**Kick-off: iron head for the desktop soldering robot**

Our robot customers solder through-hole joints on small boards. They need a head that hangs on the robot's rotary shaft, carries the soldering iron and solder-wire feed, and lets a setter adjust both for each board. We will build 800 a year.

**Fits to**
- Host shaft: 16 mm diameter, with 14 mm free for gripping. The host has no spare motor or sensor channels.
- Tips: stock 911G, with an 11.5 mm sleeve and 73 mm overall length.
- Station: 36 V, 150 W, 400 kHz induction supply, with a five-pole push-pull plug, size 0B.
- Solder: 0.8 mm wire through a 4 x 2.5 mm hose.

**Must do**
- Lean the iron from upright to at least 15°, keeping the working point on the shaft axis.
- Set tip height finely over at least 6 mm, readable to 0.02 mm.
- Yield at least 2 mm at every setting when the robot presses the tip down. Contact force must stay within 5 N over those 2 mm and adjust finely over a span of at least 0.8 N.
- Bring the wire in at 30° to 60° from the iron, with its direction round the iron adjustable without steps over at least 100°.
- Take 10 N on the tip from any direction without a locked setting slipping.
- Allow tip changes on the robot, with each new tip facing the same way. The tip must be earthed.

**Limits**
- Mass: 0.75 kg.
- From the top of the shaft grip to the working tip: 270 mm.
- Behind the shaft axis, wire guide excluded: 55 mm, because of the robot's column.
- Tip temperature reaches 420 °C, with flux fumes and solder splashes.

The maker is a small precision metalworking shop. It will not build moulds or dies for this volume, and one fitter assembles each head with hand tools.

## Design

**What the tip asks of the head**

The worst load is 10 N at the tip, roughly 240 mm below the shaft grip, or 2.4 N m. In normal work the tip sees under 5 N, but that force has to be repeatable. So the locked joints are sized for moment and the moving joint for low friction. With no spare host channels, every setting is made by hand.

**1. Lean the iron about its own working point**

A plain hinge at the shaft grip is simplest. But 238 mm above the tip, a 15° lean moves the tip 238 x sin 15° = 62 mm sideways, and the robot would need re-teaching.

I use an arc plate of 200 mm radius centred on the working tip. A sideways load at the tip then has no lever about the tilt centre. The radius also puts the arc's inner edge at 185 mm, just above the slide guide's pocket, which ends at 177 mm. The grip's top is at 245 mm.

The plate is 8 mm aluminium with a stepped slot. A steel key in the step is drawn towards the hanger by two M4 screws and clamps the plate between. A 6.96 mm curved rib on the hanger runs in a 7 mm groove, so the arc stays on centre while the key is loose. Travel is 20.2°, from 19.5° one way to 0.7° the other. A second hole pattern lets the head lean the opposite way.

A fore-and-aft 10 N gives 2,000 N mm at the key. Over the 14 mm to the hanger's lower edge that is 143 N, shared by two M4 screws.

**2. Hang it without pitching**

A slit aluminium block grips the shaft with one M4 screw. Its rear tongue enters a fork in the hanger, and two M3 screws pull the fork's ears against the block's shoulders. They act 7 mm from the edge, so 2.4 N m needs 340 N, or 170 N each. Steel straps on both sides square the joint and tie it together.

**3. Keep the stack thin**

Slide, base, arc and hanger lie behind one another. Stacked face on face they would reach 58.8 mm behind the axis. I sink the guide into pockets in slide and base, leaving a 0.5 mm running gap, rebate the base by 1 mm for the arc, and step the hanger by 4 mm. The last screw head is then at 46.3 mm.

The plates are 6061-T6. The base blank alone, 53 x 98 x 8 mm, weighs about 112 g in aluminium and 326 g in steel. Even after the pockets are cut the extra is about 175 g, which would take the estimated 646 g past the limit.

**4. Let the tip yield freely**

A plain slide of the same length loses. With 1 N sideways at the tip, 150 mm below the bearing, each end of a 30.8 mm bearing carries about 5 N. At a friction coefficient of 0.15 that makes about 1.5 N of drag, more than the whole force adjustment. A 7 mm miniature ball guide avoids this. Its 4.8 N m rating compares with 10 N x 150 mm = 1.5 N m.

Two headed pins in blind slots give 10.4 mm between solid stops.

**5. One micrometer for height and force**

From reading 13 down to 5 the slide hangs on a screw head under the micrometer's guide pin, so the thimble sets height over 8 mm. Below 5 the slide rests on its lower stop and the thimble compresses the spring instead. Two adjusters would separate the functions but add width and a second setting.

The spring is 0.45 mm wire, 7 mm across, with seven coils: 70,000 x 0.45⁴ / (8 x 6.55³ x 7) = 0.18 N/mm. Five millimetres take it from 0.1 to 1.0 N.

The moving group weighs about 0.3 kg and adds 3 N. A counter-spring would remove that, but the 5 N limit allows it, so I leave it out and accept a higher minimum force.

**6. Keep heat in the tip**

The iron's body is 303 stainless. Its neck is 14 mm outside and 11.6 mm inside, or 48 mm². Over 30 mm and 300 K it conducts about 8 W; aluminium would take about 80 W, over half the supply.

A nut pushes a slit collet into a cone, which grips the tip's sleeve and draws it up to its seat. An M2 screw in the sleeve's notch fixes the tip's direction. The aluminium barrel screws on above and is held in a saddle and cap. It slides 64 mm for coarse height and turns freely.

The cap is 4.5 mm thick in front of the barrel, and its two M3 screws are tightened to 0.25 N m. Each then pulls about 250 / (0.2 x 3) = 417 N. If the barrel touches only the cap's middle, this bends it with 417 x 13 = 5,420 N mm, or 169 N/mm², where 6061-T6 yields at about 240. A 2.5 mm cap would see 548. About the saddle's lower edge the screws hold 2 x 417 x 4.75 = 3,960 N mm; 10 N at the tip brings at most 1,640, with the iron right down.

**7. Carry the solder with the tip**

A wire guide fixed to the base would lose its aim whenever the tip yields, so it hangs from the slide. A steel ring turns 115° in a slot, with four further tapped holes for the arm. Below it, a 5 mm rod, two swivel posts and a 4 mm tube set height, angle and reach.

The tapped holes end where the arm's swing stops 28.7° short of the micrometer's guide pin. The pin stands 27.7 mm from the iron's axis, so its screw head clears the arm by 27.7 x sin 28.7° - 5 - 3.8 = 4.5 mm. Holes further round would let the arm swing under that head, with only 3.3 mm to rise at the lowest preload and none at the highest.

The wire path opens at each joint: liner 1.0, throat 1.2, needle mouth 1.4 mm. The wire meets no ledge.

**Bought parts, cable and hose**

Bought: ball guide, micrometer head, stop pins, 911G tip, induction cartridge with temperature sensor, wave washer, five-pole coupler, PTFE liner and screws.

The station plug latches into the coupler at the top of the barrel. Its cable and the wire hose hang in loops from the robot. Earth runs from the fifth pole through the heater's flange, body, collet and sleeve.

**How the shop makes it**

- Plates, blocks, saddle and cap: milled aluminium, anodised. Widths cut in two set-ups get 0.1 mm of play, and pocket corners are rounded for the cutter.
- Straps, key and feed ring: laser-cut steel. Key and ring are then tapped, and all three are nickel plated.
- Arm and swivel link: milled free-cutting steel, slit after boring.
- Body, nut, collet, posts, rod, tube, holder, spring guide and spring seat: turned stainless. Barrel: turned aluminium. Spring: coiled stainless wire.
- Needle: sawn tube, countersunk and silver-brazed into its holder.

**Assembly and service**

1. Press the stop pins into the base; fit guide, slide plate and saddle.
2. Fit bracket, micrometer, spring guide, spring, seat, foot bar and guide screw.
3. Screw the arc to the base while the screws are still reachable.
4. Join hanger and shaft clamp with the tongue screws snug, fit the straps, then tighten the tongue screws. Fix the arc with its key.
5. Fit the ring with the countersinks of its tapped holes downward, as upside down it would bring the arm under the guide pin. Fit the arm. Build the iron, pass it up through the ring and close the cap.
6. Build the wire guide and push its rod up through the arm.

For a tip change, swing the needle aside, undo the nut and draw the tip down; the needle must then be aimed again. The heater and liner can be replaced too, and the needle together with its holder.

**Check against the brief**

| Target | Verdict |
|---|---|
| Lean 15°, point on axis | Met by geometry: 19.5°, with the tip set at the arc's centre; the shift when fine height takes it off is still open |
| Fine height 6 mm, 0.02 mm | Met at the lowest contact force: 8 mm, 0.01 mm divisions; at higher force still open |
| Yield 2 mm | Met: 2.4 mm at reading 13, more below |
| Within 5 N, span 0.8 N | Calculated 4.4 N at 2 mm, span 0.9 N; to be tested with cable and hose attached |
| Wire at 30° to 60° | Joint covers it; reach to the tip at both ends to be tested |
| Direction 100° | Met: 115° |
| 10 N, no slip | Screw forces worked out for hanger, tilt lock and iron cap; slip to be tested at every setting |
| Tip change and direction | Met by nut and key screw |
| Tip earthed | Path provided; resistance to be tested |
| 150 W | 4.2² x 8.3 ohm = 146 W, 4 W under; to be tested |
| 420 °C, fumes and splashes | To be tested: heat at the coupler and at the PTFE liner, which stands about 260 °C; flux and splashes on the ball guide |
| Shaft, tip, plug, wire and hose | Met: 16 mm bore in a clamp 14 mm high, 11.42 mm collet, size 0B coupler, 1.1 mm needle bore, 3 mm hose spigot |
| 0.75 kg | Estimated 0.65 kg; to be weighed |
| 270 mm length | Met: 245 mm |
| 55 mm behind axis | Met: 46.3 mm |
| 800 a year without moulds or dies | No part that the shop makes needs a mould or die; machining and fitting hours per head to be worked out |
| One fitter, hand tools | Not shown yet: mostly screws, but two pins are pressed and the needle is brazed; a trial build must prove it |

Weak spots:
- With the iron upright, contact force cannot go below about 3.1 N.
- Fine height takes the tip off the arc's centre: 4 mm at 15° shifts it 1 mm sideways. This is still open against the brief: the buyer must say what shift is allowed, or the robot must correct for it.
- The iron's cap is only 4.5 mm thick in front of the barrel, so its screws need a torque driver set to 0.25 N m, also when the setter moves the iron.
- At the highest preload it passes 5 N after about 5.4 mm of overtravel.
- While the thimble sets force, fine height must come from the robot. The buyer must say whether that will do; if not, the spring needs an adjuster of its own.
- Cable and hose pull on the sprung slide.
- The wire cannot come in from the micrometer's side, where the arm would swing under the guide pin.

design.py (build123d, millimetres) builds the pieces and their assembly, and ends with product, the parts list, where each made piece names the folder of its shop programs. Its other words: bodies: what moves as one, the first standing still; joins: how the copies of a body hold; joints: a tree, each at 0 in the pose drawn; after: joints that move first; holds_by: the pair that keeps a setting, or hand, or load; stops: copies that meet at the end of a range; followers: pushed along until they touch; springs: their two ends; cables: drawn only; order: each copy with the way it comes from, and how far; show: about six seconds of the product at work; stands: false if it is held, hung or bolted down; mounted: what a wall, door or bench holds; comes_out: pulls right out; tube: a soft hose that may be pinched shut; part_of: the larger machine; yearly: how many are made in a year; spec: the ratings, loads, sizes and flows of such a product; turn: leaves its place by turning; drives: what moves each axis; tools: tool points with their payload. Part 1 of 2:

FILE: design.py
"""Iron head for a desktop soldering robot: shaft clamp, tilt arc, sprung slide, induction iron and wire guide."""

import math

from build123d import *

# The iron stands on x = y = 0 with its tip at z = 0. A name that ends in _Z is a height above the tip.

# Shop standards
BREAK = 0.3  # edge break
FIT = 0.04  # play of a sliding or located fit
SEAT_PLAY = 0.1  # play of a width that is milled in two set-ups: the clamp's tongue, the saddle and the bracket
PITCH = {2: 0.4, 2.5: 0.45, 3: 0.5, 4: 0.7}
CLEAR = {2: 2.4, 2.5: 2.9, 3: 3.4, 4: 4.5}
COUNTERBORE = {2: (4.4, 2.1), 2.5: (5, 5.5), 3: (6.5, 3.2), 4: (7.5, 4.2)}
CLOSE_COUNTERBORE = 6  # for M3 heads that stand side by side
MOUTH = 1.25  # countersink of a tapped hole, in diameters
RUN_ON = 3  # pitches that a blind hole is drilled past its thread
DRILL_POINT = 118
FUNNEL_ANGLE = 60  # of every cone that leads the solder wire or the heater
LEAD_IN = 0.5
LOCK_WASHER_T, FLAT_WASHER_T, RING_WASHER_T = 1, 0.8, 0.5

# Arc plate; its centre lies on the iron's axis 38 below the tip, and for work the iron is lowered to it
ARC_R, ARC_W, ARC_T = 200, 30, 8  # thickness
PATTERN_Z, PATTERN = 162, 20
SPARE_ANGLE = 18.8  # the same four holes again, for mounting the other way round
ARC_HALF, ARC_NOSE = 16.8, 9
RECESS_W, RECESS_DEPTH, SLOT_W = 10.5, 5.5, 5  # a key of the thickest sheet passes under the base plate
KEY_W, KEY_T, KEY_HALF, KEY_SCREWS = 10.25, 5, 3, 18  # thickness
RIB_W, RIB_H, GROOVE_DEPTH, GROOVE_PAST = 7, 1.5, 1.7, 1.5  # the hanger's rib guides the arc by a groove in its back
TILT = 19.5
TILT_RANGE = 2 * (TILT - SPARE_ANGLE / 2)

# Shaft clamp and hanger
CLAMP_W, CLAMP_H, CLAMP_R, CLAMP_FRONT = 30, 14, 231, 16
HOST_D = 16  # H7 for the robot's rotary shaft
CLAMP_SLIT, PINCH_Y = 2.5, -11.5
TONGUE_W, TONGUE_L, EAR_H, EAR_ROUND = 15, 5, 7, 3
TONGUE_SCREW_X, TONGUE_THREAD = 4, 8.5  # two M3 draw the ears against the clamp's shoulders, and hold 12 N m of pitch
HANGER_T, HANGER_STEP, HANGER_TAIL, STEP_GAP = 10, 4, 14, 0.2
STRAP_L, STRAP_W, STRAP_T, STRAP_FRONT = 39, 14, 2.5, 2.5
STRAP_SCREWS = (7.5, 18.5, 36.5)
STRAP_THREAD = 5.5

# Base plate
BASE_LEFT, BASE_RIGHT, BASE_T = -36, 17, 8  # thickness
BASE_Z, BASE_L, BASE_CROWN = 79, 98, 2.5
REBATE = 1
GUIDE_POCKET, GUIDE_POCKET_R = (19, 56, 4), 3.5
SEAT = 0.5  # depth of the grooves that locate saddle and bracket

# Miniature ball guide MGN7H with a rail that is tapped from behind; its 4.8 N m allow 30 N across the lowered tip
RAIL_W, RAIL_H, RAIL_L, RAIL_PITCH, RAIL_Z = 7, 4.8, 45, 15, 111
CARRIAGE_W, CARRIAGE_L, GUIDE_H, CARRIAGE_LIFT, CARRIAGE_Z = 17, 30.8, 8, 1.5, 112
CARRIAGE_HOLES, CARRIAGE_THREAD = (12, 13), 2.5
RAIL_SINK = 6.9
GUIDE_PLAY = 0.2  # in groove and pocket: its countersunk screws centre the rail, and the carriage is set against one wall
TRAVEL = 4  # of the cushion, from the slide as it stands to its upper stop; 2.4 are left at the top of the micrometer's scale
STOP_D, STOP_L, STOP_HEAD, STOP_Z, STOP_OUT, STOP_SLOT, STOP_PRESS = 3, 6, 4.5, 104.5, 3, 5.2, 0.03

# Slide plate, foot bar, saddle and cap
SLIDE_W, SLIDE_L, SLIDE_T, SLIDE_Z, SLIDE_FRONT, SLIDE_GAP = 34, 60, 8, 86, 12, 0.5  # thickness and gap
SLIDE_POCKET_L, SLIDE_POCKET_DEPTH, SLIDE_POCKET_R = 36, 2.4, 2.2
ROW = 13  # the two rows of screws beside the iron
SPARE_HOLES = [(-ROW, 4), (ROW, 4), (-ROW, 9.5), (ROW, 9.5), (ROW, 41.5), (-ROW, 57)]
BAR_H = 13
BAR_SCREW_X, BAR_THREAD, BAR_TONGUE = 2.9, 5.5, 1.5
LUG_W, LUG_H, LUG_REACH, LUG_BEVEL, LUG_ROOT = 12.5, 5.5, 6, 2, 3.2
LUG_HOLE, LUG_BORE, LUG_BORE_L = 6.1, 9.5, 4.7  # pin and spring seat float 0.3 each way
SADDLE_Z, SADDLE_L, FLANGE_T, FLANGE_SCREW = 99.5, 25, 4.5, 16.5
CAP_W, CAP_FRONT, CAP_GAP = 9.5, 13, 0.6  # the cap's screws are tightened to 0.25 N m

# Micrometer head 0 to 13 mm with a 9.5 stem, its bracket and the spring
# From reading 13 down to 5 the slide hangs on the guide screw's head, and the thimble sets the tip's height.
# Under 5 the slide rests on its lower stop, and the thimble sets the spring from 0.1 to 1 N.
# The slide's own 3 N come on top: the tip lifts at 3.1 to 4 N, and presses with 4.7 N at most 4 mm further on.
MIC_X, MIC_Y = -27.5, 3
REST_READING = 5
BRACKET_W, BRACKET_Z, BRACKET_H, SHELF_T, FOOT_T, BRACKET_BEVEL = 17, 114.5, 15, 6, 6.5, 2
BRACKET_SCREW_X, BRACKET_SCREW = 3.5, 11
STEM_D, STEM_L, SPINDLE_D, SPINDLE_OUT, MIC_PITCH = 9.5, 10, 5, 17.5, 0.5
SCALE_D, SCALE_L, SCALE_ZERO, MIC_RANGE, READING = 10.3, 25, 2, 13, 11.4
THIMBLE_D, THIMBLE_L, GRIP_L, THIMBLE_CAP = 13, 26.5, 12.5, (8, 3.3)
MIC_NUT = (14, 4)
COLLAR_D, COLLAR_L, COLLAR_Z, COLLAR_SCREW, COLLAR_TURN = 9.5, 6.4, 102.3, 3.9, -125
PIN_D, PIN_THREAD = 5.5, 7.2
SPRING_D, SPRING_WIRE, SPRING_COILS, SPRING_FREE = 7, 0.45, 7, 20.9  # 0.18 N/mm, with 0.6 of play on the pin and 0.7 in the cup
RIM_D, RIM_T = 11, 0.6
CUP_D, CUP_L, CUP_BORE, CUP_DEPTH, CUP_HOLE = 8.9, 4.5, 7.7, 4.6, 5.8

# Iron
BARREL_D, BARREL_Z, BARREL_L, BOSS_D, BOSS_L, BOSS_CONE = 17, 100, 79.5, 12, 4, 2.5
BARREL_BORE, BARREL_THREAD, BARREL_THREAD_L = 10.5, 14, 8  # M14 x 1
BODY_D, BODY_Z, NECK_D, NECK_L, NECK_CONE = 16.5, 48, 14, 30, 2
BODY_FLATS, BODY_FLATS_TOP, BODY_TURN = 14, 39.5, -62
RINGS, RING_FIRST, RING_STEP, RING_GROOVE = 4, 13.5, 2.1, (0.5, 0.2)
NOSE_THREAD, NOSE_THREAD_L, NOSE_MOUTH, BODY_BORE = 15, 10.5, 12.8, 9.6  # M15 x 1; its relief ends 0.5 above the nut
TIP_SCREW_Z = 70.5  # an M2 screw in the neck keys the tip's sleeve
FINE, RELIEF = 1, 2  # pitch of the iron's threads, and the width of their reliefs
NUT_Z, NUT_L, NUT_NOSE_D, NUT_NOSE_L = 39, 19, 17, 5
KNURL_D, KNURL_FROM, KNURL_TO, KNURL_TEETH, KNURL_DEPTH = 20.5, 6, 13, 64, 0.25
NUT_D, NUT_FLATS, NUT_TURN, NUT_LIP = 18.5, 16.5, -45, 11.8
COLLET_D, COLLET_L, COLLET_CONE, COLLET_SMALL, COLLET_SLIT = 13, 7, 1.5, 12, 1
COLLET_GRIP = 0.08  # it is so much closer than the sleeve, and keeps a new tip up until the nut is tight

# Bought 911G tip: a copper nose under 0.3 of iron and chromium, brazed into a notched sleeve
TIP_D, TIP_L, TIP_END, TIP_NECK, TIP_TAPER, TIP_CONE, TIP_BEVEL, TIP_GROOVE = 12, 22, 2.4, 4.7, 8.5, 12.3, 30, 0.9
TIP_SPIGOT, TIP_SPIGOT_L = 10.4, 12
WELL_D, WELL_Z, SHANK_D, SHANK_TOP, LINING_T, SENSOR_HOLE = 9, 14.5, 4.6, 31, 0.2, 1.9  # the coil's well round the shank
SLEEVE_D, SLEEVE_BORE, SLEEVE_L, SLEEVE_VENT, SLEEVE_VENT_AT = 11.5, 10, 51, 2, 29
NOTCH_W, NOTCH_L = 2.1, 4.5

# Bought heater for that tip, and its socket
SHEATH_D, SHEATH_BORE, CORE_D, CORE_BORE, HEATER_Z, HEATER_L = 8.6, 7.9, 5.7, 5, 15, 30
COIL_WIRE, COIL_TURNS, COIL_L, SENSOR_D = 0.5, 20, 14, 1.5  # turns in each of two layers
PIPE_D, PIPE_WALL, PIPE_Z, EARTH_D, EARTH_T = 9.5, 0.3, 36, 12.6, 0.6
WAVE_D, WAVE_BORE, WAVE_H = 12.8, 9.8, 0.7  # a wave washer, 1.3 high when free, presses the earth flange on the body
PLUG_D, PLUG_L, PLUG_NOSE, CONTACT_D, CONTACT_L = 7, 12, 6, 0.7, 3.5
SOCKET_D, SOCKET_L, SOCKET_RIM, SOCKET_CUP, SOCKET_SCREW_Z, SOCKET_GROOVE = 9, 20, (10.2, 1), 5, 167.5, 0.4
LATCH_CUP, LATCH_D, LATCH_AT, LATCH_W = 9, 7.9, 3.5, 2  # for a self-latching push-pull plug of size 0B
POWER_LEAD, SENSOR_LEAD, POLE_R, POLES = 1.6, 0.5, 2, range(36, 360, 72)

# Feed ring and wire guide
RING_D, RING_BORE, RING_T, HOLE_R = 45, 28, 3, 18.5
RING_SCREWS, RING_THREAD = (65, 115), 6
RING_SLOT, RING_SLOT_W = (40, 205), CLEAR[3]
RING_HOLES, RING_HOLE_FIRST, RING_HOLE_STEP = 5, 292.5, 22.5  # places for the arm; from an earlier one it would swing under the guide pin
ARM_W, ARM_IN, ARM_KNEE, ARM_OUT, ARM_LOW, ARM_HIGH = 10, 14, 28, 43.5, 4, 5
ARM_PINCH, ARM_SLIT, ARM_PLAY, ARM_ROUND = 39.5, 1.5, 0.02, 1
ARM_SLIT_END = 28.5  # the slit runs past the bore, so that the jaws give
ROD_D, ROD_L, ROD_R, ROD_Z, ROD_TURN = 5, 79, 33.5, 45, 6
POST_D, POST_FRONT, POST_BACK, POST_Z, SPIGOT_D = 9, 9.5, 6.5, 52.5, 6
LINK_L, LINK_W, LINK_T, LINK_SLIT, LINK_SCREW, LINK_ANGLE = 20, 9.5, 8, 1.5, 4.25, 10
LINK_SINK = 0.5  # spot faces
TUBE_D, TUBE_BORE, TUBE_L, TUBE_OUT, AIM = 4, 2, 66, 51, 45
HOSE_D, HOSE_L = 3, 5.5  # for the feeder's 4 x 2.5 hose
PILOT_D, PILOT_L, TUBE_THREAD_L, TUBE_MOUTH = 3.1, 3.5, 5.5, 2.8
HOLDER_D, HOLDER_L, HOLDER_FLATS, HOLDER_RIM, HOLDER_CONE, HOLDER_END = 6, 16, 5.5, 2.3, 4.5, 2.2
HOLDER_DEPTH, HOLDER_THREAD = 7.7, 6
NEEDLE_D, NEEDLE_BORE, NEEDLE_OUT = 1.5, 1.1, 16  # for 0.8 wire; holder, needle and liner are changed as a set for other sizes
NEEDLE_IN, BRAZE_GAP, THROAT, NEEDLE_MOUTH = 6.5, 0.05, 1.2, 1.4  # from liner to throat to needle each mouth is 0.2 wider
LINER_D, LINER_BORE, LINER_FLANGE, LINER_FLANGE_D, FLANGE_RECESS = 1.9, 1, 0.3, 2.4, 2.5
OVER = 0.03  # reamed holes for ground rod and drawn tube

# What follows from these
PIVOT_Z = PATTERN_Z - ARC_R
SLIDE_BACK = SLIDE_FRONT + SLIDE_T
BASE_FRONT = SLIDE_BACK + SLIDE_GAP
BASE_BACK = BASE_FRONT + BASE_T
ARC_BACK = BASE_BACK - REBATE + ARC_T
HANGER_FRONT = ARC_BACK - HANGER_STEP
HANGER_BACK = HANGER_FRONT + HANGER_T
EAR_FRONT = HANGER_FRONT - EAR_H
CARRIAGE_TOP = SLIDE_BACK - SLIDE_POCKET_DEPTH
RAIL_BACK = CARRIAGE_TOP + GUIDE_H
SADDLE_BACK = SLIDE_FRONT + SEAT
BRACKET_BACK = BASE_FRONT + SEAT
BAR_Z = SLIDE_Z - BAR_H
BAR_MID = SLIDE_FRONT + SLIDE_T / 2
RING_Z = BAR_Z - RING_T
SHELF_Z = BRACKET_Z + SHELF_T
THIMBLE_Z = SHELF_Z + SCALE_ZERO + READING
SPINDLE_Z = SHELF_Z - STEM_L - SPINDLE_OUT + READING
PIN_L = COLLAR_Z - SLIDE_Z + LUG_H
LIFT, DROP = MIC_RANGE - READING, READING - REST_READING
TURN_PER_MM = 360 / MIC_PITCH
SPRING_Z = SLIDE_Z + RIM_T - CUP_DEPTH
SPRING_L = COLLAR_Z - SPRING_Z
BODY_L = BARREL_Z - BODY_Z
COIL_Z, TAIL_Z, TAIL_R = HEATER_Z + 1, HEATER_Z + HEATER_L + 2, (CORE_D + SHEATH_BORE) / 4
EARTH_Z = BODY_Z + BODY_L + BARREL_THREAD_L
BARREL_FLOOR = EARTH_Z + EARTH_T + WAVE_H - BARREL_Z
SOCKET_Z = BARREL_Z + BARREL_L - SOCKET_L
PLUG_Z = SOCKET_Z + SOCKET_CUP - BREAK - PLUG_L
PIPE_L = PLUG_Z + PLUG_L - PLUG_NOSE - PIPE_Z
BARREL_BORE_L = BARREL_L - SOCKET_L * 0.75
LEAD = 0.7 * FINE  # depth of a male thread's chamfer and relief
COLLET_BORE = SLEEVE_D - COLLET_GRIP
COLLET_SLOPE = COLLET_CONE / (COLLET_D - COLLET_SMALL)  # length of the cone for each mm of diameter
COLLET_Z = BODY_Z + COLLET_SLOPE * (NOSE_MOUTH - COLLET_SMALL) - COLLET_L
SLEEVE_SEAT_D, SLEEVE_SEAT_L = SLEEVE_D + 0.1, TIP_L + SLEEVE_L - BODY_Z
NOSE_CONE = COLLET_SLOPE * (NOSE_MOUTH - SLEEVE_SEAT_D)
NUT_FLOOR, NUT_SEAT = BODY_Z - NUT_Z - RELIEF, COLLET_Z - NUT_Z
PROJECTION = BARREL_Z + BARREL_L - BOSS_L - BOSS_CONE - SADDLE_Z - CAP_W
RING_RANGE = [RING_SCREWS[1] - RING_SLOT[1], RING_SCREWS[0] - RING_SLOT[0]]
ARM_STEP_D = RING_D + 0.2
NEEDLE_L = NEEDLE_OUT + NEEDLE_IN

BOTTOM = (Align.CENTER, Align.CENTER, Align.MIN)
TOP = (Align.CENTER, Align.CENTER, Align.MAX)


def polar(r, angle):
    return r * math.cos(math.radians(angle)), r * math.sin(math.radians(angle))


def on_arc(angle, out=0, across=0):
    """A point of the arc plate, so many degrees left of the iron, from the middle of the base's hole pattern."""
    (x, y), (u, v) = polar(ARC_R + out, 90 + angle), polar(across, angle)
    return x + u, y + v - ARC_R


def grid(w, h, x=0, y=0):
    return [(x + i * w / 2, y + j * h / 2) for i, j in ((-1, -1), (1, -1), (1, 1), (-1, 1))]


# Hole patterns, each in its piece's own plane
ARC_HOLES = [on_arc(a, out, across) for a in (0, SPARE_ANGLE) for across, out in grid(PATTERN, PATTERN)]
ARC_SLOT = (SPARE_ANGLE - TILT - KEY_HALF, TILT + KEY_HALF)
TONGUE_SCREWS = [s * TONGUE_SCREW_X for s in (-1, 1)]
HANGER_TONGUE_HOLES = [(x, CLAMP_R + CLAMP_H / 2 - ARC_R) for x in TONGUE_SCREWS]
KEY_HOLES = [(s * KEY_SCREWS / 2, math.sqrt(ARC_R**2 - KEY_SCREWS**2 / 4) - ARC_R) for s in (-1, 1)]
BASE_ARC_HOLES = grid(PATTERN, PATTERN, y=PATTERN_Z - BASE_Z)
BASE_RAIL_HOLES = [(0, RAIL_Z - BASE_Z + k * RAIL_PITCH) for k in (-1, 0, 1)]
BASE_STOP_HOLES = [(s * ROW, STOP_Z - BASE_Z) for s in (-1, 1)]
BASE_BRACKET_HOLES = [(MIC_X + s * BRACKET_SCREW_X, BRACKET_Z + BRACKET_SCREW - BASE_Z) for s in (-1, 1)]
SLIDE_CARRIAGE_HOLES = grid(*CARRIAGE_HOLES, y=CARRIAGE_Z - SLIDE_Z)
SLIDE_SADDLE_HOLES = [(s * ROW, SADDLE_Z + FLANGE_SCREW - SLIDE_Z) for s in (-1, 1)]
SLIDE_STOP_SLOTS = [(s * ROW, STOP_Z + (DROP - TRAVEL) / 2 - SLIDE_Z) for s in (-1, 1)]
BAR_SLIDE_HOLES = [(s * BAR_SCREW_X, BAR_MID) for s in (-1, 1)]
BAR_RING_HOLES = [polar(HOLE_R, a) for a in RING_SCREWS]
RING_ARM_HOLES = [polar(HOLE_R, RING_HOLE_FIRST + k * RING_HOLE_STEP) for k in range(RING_HOLES)]
STRAP_HOLES = [(y - STRAP_FRONT, 0) for y in STRAP_SCREWS]
LINK_BORES = [(0, 0), (0, -LINK_L)]
LINK_SCREWS = [-LINK_L / 2 + s * LINK_SCREW for s in (1, -1)]


# Features: each is cut at the current locations, whose z points out of the metal
def facing(way, *points):
    return Locations(*[Plane(origin=p, z_dir=way) for p in points])


def at_height(z, points):
    return [(x, y, z) for x, y in points]


def point_of(d):
    return d / 2 / math.tan(math.radians(DRILL_POINT / 2))


def bore(d, depth):
    Cylinder(d / 2, depth, align=TOP, mode=Mode.SUBTRACT)


def countersink(d):
    Cone(0, d / 2, d / 2, align=TOP, mode=Mode.SUBTRACT)


def funnel_of(d):
    return d / 2 / math.tan(math.radians(FUNNEL_ANGLE / 2))


def funnel(d):
    Cone(0, d / 2, funnel_of(d), align=TOP, mode=Mode.SUBTRACT)


def drilled(d, depth):
    bore(d, depth)
    with Locations((0, 0, -depth)):
        Cone(0, d / 2, point_of(d), align=TOP, mode=Mode.SUBTRACT)


def tapped(m, depth, blind=False):
    bore(m, depth)
    countersink(MOUTH * m)
    if blind:
        drilled(m - PITCH[m], depth + RUN_ON * PITCH[m])


def counterbored(m, depth, d=None, sink=None):
    bore(CLEAR[m], depth)
    bore(d or COUNTERBORE[m][0], sink or COUNTERBORE[m][1])


def break_rims(part, size=BREAK):
    """Chamfers the outline at the lowest and the highest face."""
    faces = part.faces().sort_by(Axis.Z)
    chamfer(faces[0].outer_wire().edges() + faces[-1].outer_wire().edges(), size)


def rim_at(part, z, x=0, y=0):
    """The edges of the opening that lies round a point, in the face at that height."""
    wires = [w for f in part.faces().filter_by(Plane.XY) if abs(f.center().Z - z) < 0.01 for w in f.inner_wires()]
    return min(wires, key=lambda w: (w.bounding_box().center() - Vector(x, y, z)).length).edges()


def turned(profile, mode=Mode.ADD):
    """Revolves (radius, height) corners about z."""
    with BuildSketch(Plane.XZ, mode=Mode.PRIVATE) as half:
        Polygon(*profile, align=None)
    revolve(half.sketch, Axis.Z, mode=mode)


def arc_slot(width, start, end):
    SlotArc(Edge.make_three_point_arc(on_arc(start), on_arc((start + end) / 2), on_arc(end)), width)


def flats(across, low, high, count=2):
    with Locations((0, 0, low)), PolarLocations(across / 2, count):
        Box(across, 2 * across, high - low, align=(Align.MIN, Align.CENTER, Align.MIN), mode=Mode.SUBTRACT)


# Mount
def make_shaft_clamp():
    """Origin on the host shaft's axis, at the underside."""
    with BuildPart() as part:
        with BuildSketch():
            with Locations((0, -CLAMP_FRONT)):
                Rectangle(CLAMP_W, CLAMP_FRONT + EAR_FRONT + TONGUE_L, align=(Align.CENTER, Align.MIN))
        extrude(amount=CLAMP_H)
        break_rims(part)
        with Locations(*[(s * (TONGUE_W - SEAT_PLAY + CLAMP_W) / 2, EAR_FRONT + TONGUE_L, 0) for s in (-1, 1)]):
            Box(CLAMP_W, 2 * TONGUE_L, CLAMP_H, align=BOTTOM, mode=Mode.SUBTRACT)
        with Locations((0, 0, CLAMP_H), Plane(origin=(0, 0, 0), z_dir=(0, 0, -1))):
            bore(HOST_D, CLAMP_H)
            countersink(HOST_D + 2 * BREAK)
        with facing((-1, 0, 0), (-CLAMP_W / 2, PINCH_Y, CLAMP_H / 2)):
            counterbored(4, CLAMP_W / 2)
        with facing((1, 0, 0), (CLAMP_W / 2, PINCH_Y, CLAMP_H / 2)):
            tapped(4, CLAMP_W / 2)
        for s in (-1, 1):
            with facing((s, 0, 0), *[(s * CLAMP_W / 2, y, STRAP_W / 2) for y in STRAP_SCREWS[:2]]):
                tapped(3, STRAP_THREAD, blind=True)
        with facing((0, 1, 0), *[(x, EAR_FRONT + TONGUE_L, CLAMP_H / 2) for x in TONGUE_SCREWS]):
            tapped(3, TONGUE_THREAD, blind=True)
        Box(CLAMP_SLIT, CLAMP_FRONT, CLAMP_H, align=(Align.CENTER, Align.MAX, Align.MIN), mode=Mode.SUBTRACT)
    return part.part


def make_hanger():
    """Origin on the back, behind the middle of the key."""
    under, top = CLAMP_R - ARC_R, CLAMP_R + CLAMP_H - ARC_R
    with BuildPart() as part:
        with BuildSketch():
            with Locations((0, -HANGER_TAIL)):
                Rectangle(CLAMP_W, HANGER_TAIL + top, align=(Align.CENTER, Align.MIN))
        extrude(amount=HANGER_T + EAR_H)
        break_rims(part)
        with BuildSketch(Plane.XY.offset(HANGER_T)):
            Rectangle(CLAMP_W, 2 * under)
            Rectangle(TONGUE_W, 2 * top)
        extrude(amount=EAR_H, mode=Mode.SUBTRACT)
        with BuildSketch(Plane.XZ):  # lead-in of the fork
            with Locations(*[(s * TONGUE_W / 2, HANGER_T + EAR_H) for s in (-1, 1)]):
                RegularPolygon(LEAD_IN, 4)
        extrude(amount=-top, mode=Mode.SUBTRACT)
        fillet(part.edges().group_by(Axis.Z)[-1].group_by(Axis.Y)[0], EAR_ROUND)
        with Locations((0, -ARC_R, HANGER_T)):
            bore(2 * (ARC_R + ARC_W / 2 + STEP_GAP), HANGER_STEP)
        with BuildSketch(Plane.XY.offset(HANGER_T - HANGER_STEP)):  # the rib that keeps the arc on its centre while the key is loose
            with Locations((0, -ARC_R)):
                Circle(ARC_R + (RIB_W - FIT) / 2)
                Circle(ARC_R - (RIB_W - FIT) / 2, mode=Mode.SUBTRACT)
            Rectangle(CLAMP_W, ARC_W, mode=Mode.INTERSECT)
        extrude(amount=RIB_H)
        with facing((0, 0, -1), *at_height(0, KEY_HOLES)):
            bore(CLEAR[4], HANGER_T)
        with facing((0, 0, -1), *at_height(0, HANGER_TONGUE_HOLES)):
            counterbored(3, HANGER_T, CLOSE_COUNTERBORE)
        for s in (-1, 1):
            with facing((s, 0, 0), (s * CLAMP_W / 2, under + STRAP_W / 2, HANGER_BACK - STRAP_SCREWS[2])):
                tapped(3, STRAP_THREAD, blind=True)
    return part.part


def make_side_strap():
    with BuildPart() as part:
        with BuildSketch() as blank:
            Rectangle(STRAP_L, STRAP_W, align=(Align.MIN, Align.CENTER))
            fillet(blank.vertices(), STRAP_T / 2)
            with Locations(*STRAP_HOLES):
                Circle(CLEAR[3] / 2, mode=Mode.SUBTRACT)
        extrude(amount=STRAP_T)
    return part.part


def make_arc_key():
    with BuildPart() as part:
        with BuildSketch():
            arc_slot(KEY_W, -KEY_HALF, KEY_HALF)
        extrude(amount=KEY_T)
        with Locations(*at_height(KEY_T, KEY_HOLES)):
            tapped(4, KEY_T)
    return part.part


# Tilting head
def make_arc_plate():
    """Origin on the back, in the middle of the base's four holes."""
    mid, edge = SPARE_ANGLE / 2, ARC_W / 2
    corner = ARC_HALF - math.degrees(ARC_NOSE / ARC_R)
    with BuildPart() as part:
        with BuildSketch():
            with BuildLine():
                for s in (-1, 1):
                    ThreePointArc(on_arc(mid - corner, s * edge), on_arc(mid, s * edge), on_arc(mid + corner, s * edge))
                    ThreePointArc(on_arc(mid + s * corner, -edge), on_arc(mid + s * ARC_HALF), on_arc(mid + s * corner, edge))
            make_face()
        extrude(amount=ARC_T)
        with BuildSketch(Plane.XY.offset(ARC_T)):
            arc_slot(RECESS_W, *ARC_SLOT)
        extrude(amount=-RECESS_DEPTH, mode=Mode.SUBTRACT)
        with BuildSketch():
            arc_slot(RIB_W, ARC_SLOT[0] - GROOVE_PAST, ARC_SLOT[1] + GROOVE_PAST)
        extrude(amount=GROOVE_DEPTH, mode=Mode.SUBTRACT)
        faces = part.faces().sort_by(Axis.Z)
        chamfer(faces[0].edges() + faces[-1].edges(), BREAK)
        with BuildSketch():
            arc_slot(SLOT_W, *ARC_SLOT)
        extrude(amount=ARC_T, mode=Mode.SUBTRACT)
        with Locations(*at_height(ARC_T, ARC_HOLES)):
            tapped(4, ARC_T)
    return part.part


def make_base_plate():
    """Origin on the back, at the lower edge, in line with the iron."""
    with BuildPart() as part:
        with BuildSketch():
            with BuildLine():
                Polyline((BASE_LEFT, BASE_L), (BASE_LEFT, 0), (BASE_RIGHT, 0), (BASE_RIGHT, BASE_L))
                SagittaArc((BASE_LEFT, BASE_L), (BASE_RIGHT, BASE_L), BASE_CROWN)
            make_face()
        extrude(amount=BASE_T)
        break_rims(part)
        with BuildSketch():  # the rebate whose curved shoulder locates the arc plate
            with Locations((0, PIVOT_Z - BASE_Z)):
                Circle(ARC_R + ARC_W)
                Circle(ARC_R - ARC_W / 2 - FIT, mode=Mode.SUBTRACT)
        extrude(amount=REBATE, mode=Mode.SUBTRACT)
        with BuildSketch(Plane.XY.offset(BASE_T)):
            with Locations((0, RAIL_Z - BASE_Z)):
                RectangleRounded(*GUIDE_POCKET[:2], GUIDE_POCKET_R)
        extrude(amount=-GUIDE_POCKET[2], mode=Mode.SUBTRACT)
        with BuildSketch(Plane.XY.offset(BASE_BACK - RAIL_BACK)):  # the groove that seats the rail
            with Locations((0, RAIL_Z - BASE_Z)):
                SlotCenterToCenter(RAIL_L, RAIL_W + GUIDE_PLAY, rotation=90)
        extrude(amount=BASE_T, mode=Mode.SUBTRACT)
        chamfer(rim_at(part, BASE_T - GUIDE_POCKET[2], y=RAIL_Z - BASE_Z), BREAK)
        with Locations((BASE_LEFT, BRACKET_Z - BASE_Z, BASE_T)):
            Box(-BASE_LEFT, BRACKET_H + SEAT_PLAY, SEAT, align=(Align.MIN, Align.MIN, Align.MAX), mode=Mode.SUBTRACT)
        with Locations(*at_height(BASE_T, BASE_ARC_HOLES)):
            counterbored(4, BASE_T)
        with Locations(*at_height(BASE_T - SEAT, BASE_BRACKET_HOLES)):
            tapped(3, BASE_T)
        with Locations(*at_height(BASE_T, BASE_STOP_HOLES)):
            bore(STOP_D - STOP_PRESS, BASE_T)
            countersink(STOP_D + 2 * BREAK)
        with facing((0, 0, -1), *at_height(0, BASE_RAIL_HOLES)):
            bore(CLEAR[3], BASE_T)
            countersink(RAIL_SINK)
    return part.part


def make_micrometer_bracket():
    """Origin on the micrometer's axis, at the underside."""
    back, front = BRACKET_BACK - MIC_Y, -BRACKET_W / 2
    with BuildPart() as part:
        with BuildSketch() as plan:
            with Locations((0, front)):
                Rectangle(BRACKET_W, back - front, align=(Align.CENTER, Align.MIN))
            chamfer(plan.vertices().group_by(Axis.Y)[0], BRACKET_BEVEL)
        extrude(amount=BRACKET_H)
        break_rims(part)
        with Locations((0, 0, SHELF_T)):
            Box(BRACKET_W, 2 * (back - FOOT_T), BRACKET_H, align=BOTTOM, mode=Mode.SUBTRACT)
            bore(STEM_D + OVER, SHELF_T)
        with facing((0, 0, -1), (0, 0, 0)):  # the upper edge stays square for the sleeve's narrow shoulder; the stem has its own lead-in
            countersink(STEM_D + 2 * BREAK)
        with facing((0, -1, 0), *[(s * BRACKET_SCREW_X, back - FOOT_T, BRACKET_SCREW) for s in (-1, 1)]):
            counterbored(3, FOOT_T, CLOSE_COUNTERBORE)
    return part.part


def make_spring_guide():
    """Collar and pin in one. Origin at the collar's underside."""
    collar, pin = COLLAR_D / 2, PIN_D / 2
    with BuildPart() as part:
        turned([(0, -PIN_L), (pin - BREAK, -PIN_L), (pin, BREAK - PIN_L), (pin, 0), (collar - BREAK, 0), (collar, BREAK),
                (collar, COLLAR_L - BREAK), (collar - BREAK, COLLAR_L), (0, COLLAR_L)])
        with Locations((0, 0, COLLAR_L)):
            bore(SPINDLE_D + OVER, COLLAR_Z + COLLAR_L - SPINDLE_Z)
            countersink(SPINDLE_D + 2 * BREAK)
        with facing((0, 0, -1), (0, 0, -PIN_L)):
            bore(4, PIN_THREAD)
            drilled(4 - PITCH[4], PIN_THREAD + RUN_ON * PITCH[4])
        with facing((1, 0, 0), (collar, 0, COLLAR_SCREW)):
            bore(3, collar)
    return part.part


def make_cushion_spring():
    with BuildPart() as part:
        Cylinder(SPRING_D / 2, SPRING_L, align=BOTTOM)
        Hole(SPRING_D / 2 - SPRING_WIRE)
    return part.part


def make_spring_seat():
    """Origin under the rim. With the thimble at zero, the slide meets its upper stop 0.3 before the rim meets the collar."""
    rim, cup = RIM_D / 2, CUP_D / 2
    with BuildPart() as part:
        turned([(0, -CUP_L), (cup - BREAK, -CUP_L), (cup, BREAK - CUP_L), (cup, 0), (rim, 0), (rim, RIM_T), (0, RIM_T)])
        with Locations((0, 0, RIM_T)):
            bore(CUP_HOLE, RIM_T + CUP_L)
            bore(CUP_BORE, CUP_DEPTH)
    return part.part


# Slide
def make_slide_plate():
    """Origin on the back, in the middle of the lower edge."""
    with BuildPart() as part:
        with BuildSketch():
            Rectangle(SLIDE_W, SLIDE_L, align=(Align.CENTER, Align.MIN))
        extrude(amount=SLIDE_T)
        break_rims(part)
        with Locations((0, SADDLE_Z - SLIDE_Z, SLIDE_T)):
            Box(SLIDE_W, SADDLE_L + SEAT_PLAY, SEAT, align=(Align.CENTER, Align.MIN, Align.MAX), mode=Mode.SUBTRACT)
        Box(SLIDE_W, 2 * (BAR_TONGUE + BREAK), BAR_TONGUE, align=BOTTOM, mode=Mode.SUBTRACT)
        with BuildSketch():
            with Locations((0, CARRIAGE_Z - SLIDE_Z)):
                RectangleRounded(CARRIAGE_W + GUIDE_PLAY, SLIDE_POCKET_L, SLIDE_POCKET_R)
        extrude(amount=SLIDE_POCKET_DEPTH, mode=Mode.SUBTRACT)
        chamfer(rim_at(part, 0, y=CARRIAGE_Z - SLIDE_Z), BREAK)
        with BuildSketch():  # the slots' ends are the solid stops
            with Locations(*SLIDE_STOP_SLOTS):
                SlotOverall(STOP_HEAD + DROP + TRAVEL, STOP_SLOT, rotation=90)
        extrude(amount=STOP_OUT, mode=Mode.SUBTRACT)
        with Locations(*at_height(SLIDE_T - SEAT, SLIDE_CARRIAGE_HOLES)):
            counterbored(2, SLIDE_T)
        with Locations(*at_height(SLIDE_T - SEAT, SLIDE_SADDLE_HOLES), *at_height(SLIDE_T, SPARE_HOLES)):
            tapped(3, SLIDE_T)
        with facing((0, -1, 0), *[(x, 0, SLIDE_T / 2) for x, _ in BAR_SLIDE_HOLES]):
            tapped(2.5, BAR_THREAD, blind=True)
    return part.part


def make_foot_bar():
    """Carries the spring's lug and the feed ring. Origin on the iron's axis, at the underside."""
    left, right, nose = MIC_X - LUG_W / 2, MIC_X + LUG_W / 2, MIC_Y - LUG_REACH
    with BuildPart() as part:
        with BuildSketch() as plan:
            Polygon((left, nose), (right, nose), (right, SLIDE_FRONT), (SLIDE_W / 2, SLIDE_FRONT), (SLIDE_W / 2, SLIDE_BACK),
                    (left, SLIDE_BACK), align=None)
            fillet(plan.vertices().sort_by_distance((right, SLIDE_FRONT, 0))[0], LUG_ROOT)
            chamfer(plan.vertices().group_by(Axis.Y)[0], LUG_BEVEL)
        extrude(amount=BAR_H)
        with Locations((0, SLIDE_FRONT, 0)):
            Box(4 * SLIDE_W, 2 * SLIDE_FRONT, BAR_H - LUG_H, align=(Align.CENTER, Align.MAX, Align.MIN), mode=Mode.SUBTRACT)
        with Locations((0, SLIDE_BACK, BAR_H)):  # the tongue that locates it on the slide plate
            Box(SLIDE_W, BAR_TONGUE - FIT, BAR_TONGUE, align=(Align.CENTER, Align.MAX, Align.MIN))
        with Locations((MIC_X, MIC_Y, BAR_H)):
            bore(LUG_HOLE, LUG_H)
            bore(LUG_BORE, LUG_BORE_L)
            countersink(LUG_BORE + 2 * BREAK)
        with facing((0, 0, -1), *at_height(0, BAR_SLIDE_HOLES)):
            counterbored(2.5, BAR_H)
        with facing((0, 0, -1), *at_height(0, BAR_RING_HOLES)):
            tapped(3, RING_THREAD, blind=True)
    return part.part


def make_iron_saddle():
    """Origin on the iron's axis, at the lower end."""
    with BuildPart() as part:
        with BuildSketch():
            with Locations((0, CAP_GAP / 2)):
                Rectangle(SLIDE_W, SADDLE_BACK - CAP_GAP / 2, align=(Align.CENTER, Align.MIN))
            Circle(BARREL_D / 2, mode=Mode.SUBTRACT)
        extrude(amount=SADDLE_L)
        break_rims(part)
        with Locations((0, 0, CAP_W)):
            Box(SLIDE_W, 2 * (SADDLE_BACK - FLANGE_T), SADDLE_L, align=BOTTOM, mode=Mode.SUBTRACT)
        with facing((0, -1, 0), *[(s * ROW, SADDLE_BACK - FLANGE_T, FLANGE_SCREW) for s in (-1, 1)]):
            counterbored(3, FLANGE_T)
        with facing((0, -1, 0), *[(s * ROW, CAP_GAP / 2, CAP_W / 2) for s in (-1, 1)]):
            tapped(3, SADDLE_BACK)
    return part.part


def make_iron_cap():
    """Origin on the iron's axis, at the lower face."""
    with BuildPart() as part:
        with BuildSketch() as plan:
            with Locations((0, -CAP_GAP / 2)):
                Rectangle(SLIDE_W, CAP_FRONT - CAP_GAP / 2, align=(Align.CENTER, Align.MAX))
            chamfer(plan.vertices().group_by(Axis.Y)[0], 2 * BREAK)
            Circle(BARREL_D / 2, mode=Mode.SUBTRACT)
        extrude(amount=CAP_W)
        break_rims(part)
        with facing((0, -1, 0), *[(s * ROW, -CAP_FRONT, CAP_W / 2) for s in (-1, 1)]):
            counterbored(3, CAP_FRONT)
    return part.part


# Iron; each piece has its origin on the axis, at its lower end
def make_iron_barrel():
    """It is drawn up to 5 N m against the body's shoulder; there the aluminium's growth with heat adds to the preload."""
    r, boss, thread, shoulder = BARREL_D / 2, BOSS_D / 2, BARREL_THREAD / 2, BARREL_L - BOSS_L
    floor = BARREL_FLOOR  # the wave washer bears on this shoulder
    with BuildPart() as part:
        turned([(0, 0), (r - BREAK, 0), (r, BREAK), (r, shoulder - BOSS_CONE), (boss, shoulder), (boss, BARREL_L - BREAK),
                (boss - BREAK, BARREL_L), (0, BARREL_L)])
        turned([(0, 0), (thread + BREAK, 0), (thread, BREAK), (thread, floor - RELIEF), (thread + 0.1, floor - RELIEF),
                (thread + 0.1, floor), (0, floor)], Mode.SUBTRACT)
        with facing((0, 0, -1), (0, 0, 0)):
            drilled(BARREL_BORE, BARREL_BORE_L)
        with Locations((0, 0, BARREL_L)):
            bore(SOCKET_D + 0.1, SOCKET_L)
            bore(*SOCKET_RIM)
        with facing((0, 1, 0), (0, r, SOCKET_SCREW_Z - BARREL_Z)):
            bore(3, r)
    return part.part


def make_iron_body():
    nose, neck, r, stub, top = NOSE_THREAD / 2, NECK_D / 2, BODY_D / 2, BARREL_THREAD / 2, BODY_L + BARREL_THREAD_L
    with BuildPart() as part:
        turned([(0, 0), (nose - LEAD, 0), (nose, LEAD), (nose, NOSE_THREAD_L - RELIEF), (nose - LEAD, NOSE_THREAD_L - RELIEF),
                (nose - LEAD, NOSE_THREAD_L), (neck, NOSE_THREAD_L), (neck, NECK_L), (r, NECK_L + NECK_CONE), (r, BODY_L - BREAK),
                (r - BREAK, BODY_L), (stub - LEAD, BODY_L), (stub - LEAD, BODY_L + RELIEF), (stub, BODY_L + RELIEF),
                (stub, top - LEAD), (stub - LEAD, top), (0, top)])
        with BuildSketch(Plane.XZ):
            with Locations(*[(neck, RING_FIRST + k * RING_STEP) for k in range(RINGS)]):
                Rectangle(2 * RING_GROOVE[1], RING_GROOVE[0])
        revolve(axis=Axis.Z, mode=Mode.SUBTRACT)
        flats(BODY_FLATS, NECK_L, BODY_FLATS_TOP)
        with facing((0, 0, -1), (0, 0, 0)):
            bore(BODY_BORE, top)
            bore(SLEEVE_SEAT_D, SLEEVE_SEAT_L)
            Cone(SLEEVE_SEAT_D / 2, NOSE_MOUTH / 2, NOSE_CONE, align=TOP, mode=Mode.SUBTRACT)
        with Locations((0, 0, top)):
            countersink(BODY_BORE + 2 * BREAK)
        with facing((-1, 0, 0), (-neck, 0, TIP_SCREW_Z - BODY_Z)):
            bore(2, neck)
    return part.part


def make_tip_nut():
    nose, knurl, r, thread = NUT_NOSE_D / 2, KNURL_D / 2, NUT_D / 2, NOSE_THREAD / 2
    core, lip = (NOSE_THREAD - FINE) / 2, NUT_LIP / 2
    with BuildPart() as part:
        turned([(0, 0), (nose - BREAK, 0), (nose, BREAK), (nose, NUT_NOSE_L), (knurl - 0.5, KNURL_FROM), (knurl, KNURL_FROM + 0.5),
                (knurl, KNURL_TO - 0.5), (knurl - 0.5, KNURL_TO), (r, KNURL_TO), (r, NUT_L - BREAK), (r - BREAK, NUT_L), (0, NUT_L)])
        turned([(0, 0), (lip + LEAD_IN, 0), (lip, LEAD_IN), (lip, NUT_SEAT), (core, NUT_SEAT), (core, NUT_FLOOR), (thread + 0.1, NUT_FLOOR),
                (thread + 0.1, NUT_FLOOR + RELIEF), (thread, NUT_FLOOR + RELIEF), (thread, NUT_L), (0, NUT_L)], Mode.SUBTRACT)
        flats(NUT_FLATS, KNURL_TO, NUT_L)
        with BuildSketch(Plane.XY.offset(KNURL_FROM)):
            with PolarLocations(knurl, KNURL_TEETH):
                RegularPolygon(KNURL_DEPTH, 4)
        extrude(amount=KNURL_TO - KNURL_FROM, mode=Mode.SUBTRACT)
    return part.part


def make_tip_collet():
    """A slit ring that the nut pushes into the body's cone: as it closes, it draws the tip's sleeve up to its seat."""
    grip, r = COLLET_BORE / 2, COLLET_D / 2
    with BuildPart() as part:
        turned([(grip, BREAK), (grip + BREAK, 0), (r, 0), (r, COLLET_L - COLLET_CONE), (COLLET_SMALL / 2, COLLET_L), (grip, COLLET_L)])
        Box(COLLET_D, COLLET_SLIT, COLLET_L, align=(Align.MIN, Align.CENTER, Align.MIN), mode=Mode.SUBTRACT)
    return part.part


# Wire guide
def make_feed_ring():
    with BuildPart() as part:
        with BuildSketch():
            Circle(RING_D / 2)
            Circle(RING_BORE / 2, mode=Mode.SUBTRACT)
            SlotArc(Edge.make_circle(HOLE_R, start_angle=RING_SLOT[0], end_angle=RING_SLOT[1]), RING_SLOT_W, mode=Mode.SUBTRACT)
        extrude(amount=RING_T)
        with facing((0, 0, -1), *at_height(0, RING_ARM_HOLES)):
            tapped(3, RING_T)
    return part.part


def make_feed_arm():
    """Origin on the iron's axis, at the face that lies under the ring."""
    with BuildPart() as part:
        with BuildSketch(Plane.XZ) as side:
            Polygon((ARM_IN, -ARM_LOW), (ARM_KNEE, -ARM_LOW), (ARM_KNEE, 0), (ARM_OUT, 0), (ARM_OUT, ARM_HIGH), (ARM_IN, ARM_HIGH), align=None)
            inner, *_, outer = side.vertices().group_by(Axis.X)
            fillet([inner.sort_by(Axis.Y)[0], *outer], ARM_ROUND)
        extrude(amount=ARM_W / 2, both=True)
        with Locations((0, 0, ARM_HIGH)):  # the hollow step hugs the ring's rim and keeps the arm radial
            bore(ARM_STEP_D, ARM_HIGH)
        with Locations((HOLE_R, 0, 0)):
            bore(CLEAR[3], ARM_LOW)
        with Locations((ROD_R, 0, ARM_HIGH), Plane(origin=(ROD_R, 0, 0), z_dir=(0, 0, -1))):
            bore(ROD_D + ARM_PLAY, ARM_HIGH)
            countersink(ROD_D + 2 * BREAK)
        with facing((0, 1, 0), (ARM_PINCH, ARM_W / 2, ARM_HIGH / 2)):
            bore(3, ARM_W)
            bore(CLEAR[3], ARM_W / 2)
        with Locations((ARM_SLIT_END, 0, 0)):
            Box(ARM_OUT, ARM_SLIT, ARM_HIGH, align=(Align.MIN, Align.CENTER, Align.MIN), mode=Mode.SUBTRACT)
    return part.part


def make_rod():
    with BuildPart() as part:
        Cylinder(ROD_D / 2, ROD_L, align=BOTTOM)
        break_rims(part)
    return part.part


def swivel_post(hole):
    """Origin in the middle of the cross hole; the end screw comes from +z."""
    r, spigot, end = POST_D / 2, (SPIGOT_D - FIT) / 2, -POST_BACK - LINK_T
    with BuildPart() as part:
        turned([(0, end), (spigot - BREAK, end), (spigot, end + BREAK), (spigot, -POST_BACK), (r, -POST_BACK),
                (r, POST_FRONT - BREAK), (r - BREAK, POST_FRONT), (0, POST_FRONT)])
        with facing((0, 1, 0), (0, r, 0)):
            bore(hole + OVER, POST_D)
            countersink(hole + 2 * LEAD_IN)
        with Locations((0, 0, POST_FRONT)):
            tapped(3, POST_FRONT)
    return part.part


def make_rod_post():
    return swivel_post(ROD_D)


def make_tube_post():
    return swivel_post(TUBE_D)


def make_swivel_link():
    """Two jaws, one for each post. Origin on the back, in the upper bore."""
    with BuildPart() as part:
        with BuildSketch():
            with Locations((0, -LINK_L / 2)):
                SlotCenterToCenter(LINK_L, LINK_W, rotation=90)
        extrude(amount=LINK_T)
        break_rims(part)
        with Locations(*at_height(LINK_T, LINK_BORES)):
            bore(SPIGOT_D, LINK_T)
            countersink(SPIGOT_D + 2 * BREAK)
        with facing((1, 0, 0), *[(LINK_W / 2, y, LINK_T / 2) for y in LINK_SCREWS]):
            bore(3, LINK_W)
            counterbored(3, LINK_W / 2, CLOSE_COUNTERBORE, LINK_SINK)
        with BuildSketch():
            with Locations((0, -LINK_L / 2)):
                Rectangle(LINK_SLIT, LINK_L)
                Rectangle(LINK_W, LINK_SLIT, align=(Align.MIN, Align.CENTER))
        extrude(amount=LINK_T, mode=Mode.SUBTRACT)
    return part.part


def make_feed_tube():
    """The pilot at the lower end seats on the needle holder's floor; the feeder's hose goes on the upper spigot."""
    r, pilot, spigot = TUBE_D / 2, PILOT_D / 2, HOSE_D / 2
    with BuildPart() as part:
        turned([(0, 0), (pilot, 0), (pilot, PILOT_L - 0.5), (r, PILOT_L), (r, TUBE_L - HOSE_L), (spigot, TUBE_L - HOSE_L), (spigot, TUBE_L), (0, TUBE_L)])
        with Locations((0, 0, TUBE_L)):
            bore(TUBE_BORE, TUBE_L)
            funnel(TUBE_MOUTH)
    return part.part


def make_needle_holder():
    r = HOLDER_D / 2
    with BuildPart() as part:
        turned([(0, 0), (HOLDER_END / 2, 0), (r, HOLDER_CONE), (r, HOLDER_L - BREAK), (r - BREAK, HOLDER_L), (0, HOLDER_L)])
        flats(HOLDER_FLATS, 0, HOLDER_L - HOLDER_RIM, 6)
        with Locations((0, 0, HOLDER_L)):
            bore(THROAT, HOLDER_L)
            bore(4 - PITCH[4], HOLDER_DEPTH)
            bore(FLANGE_RECESS, HOLDER_DEPTH + LINER_FLANGE)  # the liner's flange lies here, and takes none of the thread's load
            tapped(4, HOLDER_THREAD)
        with facing((0, 0, -1), (0, 0, 0)):
            bore(NEEDLE_D + 2 * BRAZE_GAP, NEEDLE_IN)
    return part.part


def make_needle():
    with BuildPart() as part:
        Cylinder(NEEDLE_D / 2, NEEDLE_L, align=BOTTOM)
        Hole(NEEDLE_BORE / 2)
        with Locations((0, 0, NEEDLE_L)):
            funnel(NEEDLE_MOUTH)
    return part.part


# Bought parts
SCREW_HEAD = {2: (3.8, 1.5), 2.5: (4.5, 2), 3: (5.5, 2.5), 4: (7, 3)}  # ISO 4762: across, key


def shank(m, length, top=0):
    lead = 0.12 * m
    turned([(0, top), (0, -length), (m / 2 - lead, -length), (m / 2, lead - length), (m / 2, top)])


def neck_of(m):
    return m - 0.7 * PITCH[m]


def key_socket(key, top, depth):
    with BuildSketch(Plane.XY.offset(top), mode=Mode.PRIVATE) as hexagon:
        RegularPolygon(key / 2, 6, major_radius=False)
    extrude(hexagon.sketch.moved(Pos(0, 0, -depth)), amount=depth, dir=(0, 0, 1), mode=Mode.SUBTRACT)


def make_ring(d, hole, length):
    """A washer or a plain tube."""
    with BuildPart() as part:
        Cylinder(d / 2, length, align=BOTTOM)
        Hole(hole / 2)
    return part.part


def make_cap_screw(m, length, washer=0):
    """With a washer's thickness: the thread is rolled after the washer is on, and a neck keeps it captive."""
    head, key = SCREW_HEAD[m]
    with BuildPart() as part:
        Cylinder(head / 2, m, align=BOTTOM)
        chamfer(part.edges().sort_by(Axis.Z)[-1], m / 10)
        if washer:
            Cylinder(neck_of(m) / 2, washer + BREAK, align=TOP)
        shank(m, length, -washer - BREAK if washer else 0)
        key_socket(key, m, 0.55 * m)
    return part.part


def make_captive_washer(m, d, thickness):
    return make_ring(d, neck_of(m) + 0.1, thickness)

def make_button_screw():
    """ISO 7380 M4 x 6."""
    with BuildPart() as part:
        with BuildSketch(Plane.XZ):
            with BuildLine():
                Polyline((1.55, 2.2), (0, 2.2), (0, 0), (3.8, 0), (3.8, 0.33))
                RadiusArc((1.55, 2.2), (3.8, 0.33), 4.4)
            make_face()
        revolve(axis=Axis.Z)
        shank(4, 6)
        key_socket(2.5, 2.2, 1.3)
    return part.part


def make_rail_screw():
    """ISO 10642 M3 x 6."""
    with BuildPart() as part:
        Cone(1.5, 3.36, 1.86, align=TOP)
        shank(3, 6)
        key_socket(2, 0, 1.3)
    return part.part


def make_set_screw(length):
    """ISO 4026 M3."""
    with BuildPart() as part:
        shank(3, length)
        key_socket(1.5, 0, 1.2)
    return part.part


def make_stop_pin():
    """Origin under the head, which seats on the base."""
    with BuildPart() as part:
        Cylinder(STOP_HEAD / 2, STOP_OUT, align=BOTTOM)
        Cylinder(STOP_D / 2, STOP_L, align=TOP)
        break_rims(part)
    return part.part


def make_guide_rail():
    with BuildPart() as part:
        Box(RAIL_W, RAIL_L, RAIL_H, align=BOTTOM)
        with Locations(*[(s * RAIL_W / 2, 0, RAIL_H - 1.5) for s in (-1, 1)]):
            Cylinder(0.6, RAIL_L, rotation=(90, 0, 0), mode=Mode.SUBTRACT)
        with GridLocations(0, RAIL_PITCH, 1, 3):
            Hole(1.5)
    return part.part


def make_guide_carriage():
    """Origin in the plane of the rail's back."""
    with BuildPart() as part:
        with Locations((0, 0, GUIDE_H)):
            Box(CARRIAGE_W, 21.8, GUIDE_H - CARRIAGE_LIFT, align=TOP)
        with Locations((0, 0, GUIDE_H - BREAK)):  # return caps and wipers
            Box(CARRIAGE_W - 2 * BREAK, CARRIAGE_L, GUIDE_H - CARRIAGE_LIFT - BREAK, align=TOP)
        Box(RAIL_W + 0.1, CARRIAGE_L, RAIL_H + 0.1, align=BOTTOM, mode=Mode.SUBTRACT)
        with Locations(*[(s * RAIL_W / 2, 0, RAIL_H - 1.5) for s in (-1, 1)]):
            Cylinder(0.58, CARRIAGE_L, rotation=(90, 0, 0))
        with Locations(*at_height(GUIDE_H, grid(*CARRIAGE_HOLES))):
            bore(2, CARRIAGE_THREAD)
    return part.part


def make_micrometer_sleeve():
    """Origin at the shoulder that lies on the bracket; the scale faces -y."""
    r = SCALE_D / 2
    with BuildPart() as part:
        turned([(0, -STEM_L), (STEM_D / 2 - BREAK, -STEM_L), (STEM_D / 2, BREAK - STEM_L), (STEM_D / 2, 0), (r, 0), (r, SCALE_L), (0, SCALE_L)])
        with Locations((0, 0, SCALE_L)):
            bore(SPINDLE_D, SCALE_L + STEM_L)
        with Locations((0, -r, SCALE_ZERO + MIC_RANGE / 2)):
            Box(0.15, 0.3, MIC_RANGE + 1, mode=Mode.SUBTRACT)
        for side in (-1, 1):  # whole millimetres on the left, halves on the right
            with Locations(Rot(0, 0, 17 * side)):
                with Locations(*[(0, -r, SCALE_ZERO + k + 0.5 * (side > 0)) for k in range(MIC_RANGE + (side < 0))]):
                    Box(1.8, 0.4, 0.18, mode=Mode.SUBTRACT)
    return part.part


def make_micrometer_thimble():
    """Thimble and spindle. Origin at the thimble's edge."""
    r, (cap, cap_l), grip = THIMBLE_D / 2, THIMBLE_CAP, THIMBLE_L - GRIP_L
    teeth, rows, root = 36, 20, THIMBLE_D / 2 - 0.2
    with BuildPart() as part:
        for row in range(rows + 1):  # diamond knurl
            with BuildSketch(Plane.XY.offset(grip + row * (GRIP_L - 0.5) / rows)):
                Polygon(*[polar(r if (k + row) % 2 else root, k * 180 / teeth) for k in range(2 * teeth)], align=None)
        loft(ruled=True)
        turned([(0, 0), (r - 0.9, 0), (r - 0.35, 3), (r - 0.35, THIMBLE_L - 0.3), (r - 0.65, THIMBLE_L), (cap / 2, THIMBLE_L),
                (cap / 2, THIMBLE_L + cap_l - BREAK), (cap / 2 - BREAK, THIMBLE_L + cap_l), (0, THIMBLE_L + cap_l)])
        with facing((0, 0, -1), (0, 0, 0)):
            bore(SCALE_D + 0.1, SCALE_L - SCALE_ZERO)
        with Locations((0, 0, SPINDLE_Z - THIMBLE_Z)):
            Cylinder(SPINDLE_D / 2, THIMBLE_Z - SPINDLE_Z + THIMBLE_L, align=BOTTOM)
        for count, length in ((50, 1.6), (10, 2.8)):
            with PolarLocations(r - 0.9, count, -90), Locations(Rot(0, math.degrees(math.atan(0.55 / 3)), 0)):
                Box(0.25, 0.14, 2 * length, mode=Mode.SUBTRACT)
        with facing((*polar(1, -40), 0), (*polar(cap / 2, -40), THIMBLE_L + cap_l / 2)):  # for the setting key
            bore(1.6, 1.5)
    return part.part


def make_micrometer_nut():
    with BuildPart() as part:
        Cylinder(MIC_NUT[0] / 2, MIC_NUT[1], align=BOTTOM)
        break_rims(part)
        Hole(STEM_D / 2)
        with facing((1, 0, 0), (MIC_NUT[0] / 2, 0, MIC_NUT[1] / 2)):  # for the hook spanner
            bore(1.6, 1.5)
    return part.part


def make_liner():
    """Its upper end is spread against the tube's wall and countersunk in place, so that the funnel runs on without a ledge."""
    r, flange, top = LINER_D / 2, LINER_FLANGE_D / 2, TUBE_L - funnel_of(TUBE_MOUTH - TUBE_BORE)
    with BuildPart() as part:
        turned([(LINER_BORE / 2, -LINER_FLANGE), (flange, -LINER_FLANGE), (flange, 0), (r, 0), (r, top - 1), (TUBE_BORE / 2, top),
                (LINER_BORE / 2, top - funnel_of(TUBE_BORE - LINER_BORE))])
    return part.part


def tip_nose(lining):
    """The nose, less or within its lining. The heater is led by the well's mouth, then the sensor enters, and last it is led by the shank."""
    r, spigot, top, well, post = TIP_D / 2, TIP_SPIGOT / 2, TIP_L + TIP_SPIGOT_L, WELL_D / 2, SHANK_D / 2
    with BuildPart() as part:
        turned([(0, 0), (TIP_END / 2, 0), (TIP_NECK / 2, TIP_TAPER), (r, TIP_CONE), (r, TIP_L), (spigot, TIP_L), (spigot, top),
                (SLEEVE_BORE / 2, top), (well, top - funnel_of(SLEEVE_BORE - WELL_D)), (well, WELL_Z), (post, WELL_Z),
                (post, SHANK_TOP - funnel_of(2 * LEAD_IN)), (post - LEAD_IN, SHANK_TOP), (0, SHANK_TOP)])
        with Locations((0, 0, SHANK_TOP)):
            bore(SENSOR_HOLE, SHANK_TOP - WELL_Z)  # the sensor bears on its floor
            funnel(SENSOR_HOLE + 2 * LEAD_IN)
        with Locations(Rot(0, -TIP_BEVEL, 0)):  # the working face, and its groove for the wire
            Box(TIP_D, TIP_D, TIP_D, align=(Align.MAX, Align.CENTER, Align.CENTER), mode=Mode.SUBTRACT)
            Cylinder(TIP_GROOVE / 2, TIP_D, mode=Mode.SUBTRACT)
        turned([(post - LINING_T, WELL_Z - LINING_T), (well + LINING_T, WELL_Z - LINING_T), (well + LINING_T, top), (post - LINING_T, top)],
               Mode.INTERSECT if lining else Mode.SUBTRACT)
    return part.part


def make_tip():
    """The working face looks toward -x."""
    return tip_nose(lining=False)


def make_tip_lining():
    """The iron on the shank and in the well, which the coil heats."""
    return tip_nose(lining=True)


def make_tip_sleeve():
    """Vent and notch are in line with the working face."""
    r, seat, inside = SLEEVE_D / 2, TIP_SPIGOT / 2, SLEEVE_BORE / 2
    with BuildPart() as part:
        turned([(seat, 0), (r, 0), (r, SLEEVE_L - BREAK), (r - BREAK, SLEEVE_L), (inside + BREAK, SLEEVE_L), (inside, SLEEVE_L - LEAD_IN),
                (inside, TIP_SPIGOT_L), (seat, TIP_SPIGOT_L)])
        with facing((-1, 0, 0), (-r, 0, SLEEVE_VENT_AT)):
            bore(SLEEVE_VENT, r)
        with BuildSketch(Plane.YZ):
            with Locations((0, SLEEVE_L)):
                SlotOverall(2 * NOTCH_L, NOTCH_W, rotation=90)
                RegularPolygon(NOTCH_W / 2 + LEAD_IN, 4)
        extrude(amount=-r, mode=Mode.SUBTRACT)
    return part.part


def make_heater_sheath():
    with BuildPart() as part:
        Cylinder(SHEATH_D / 2, HEATER_L, align=BOTTOM)
        chamfer(part.edges().sort_by(Axis.Z)[0], BREAK)
        Hole(SHEATH_BORE / 2)
    return part.part
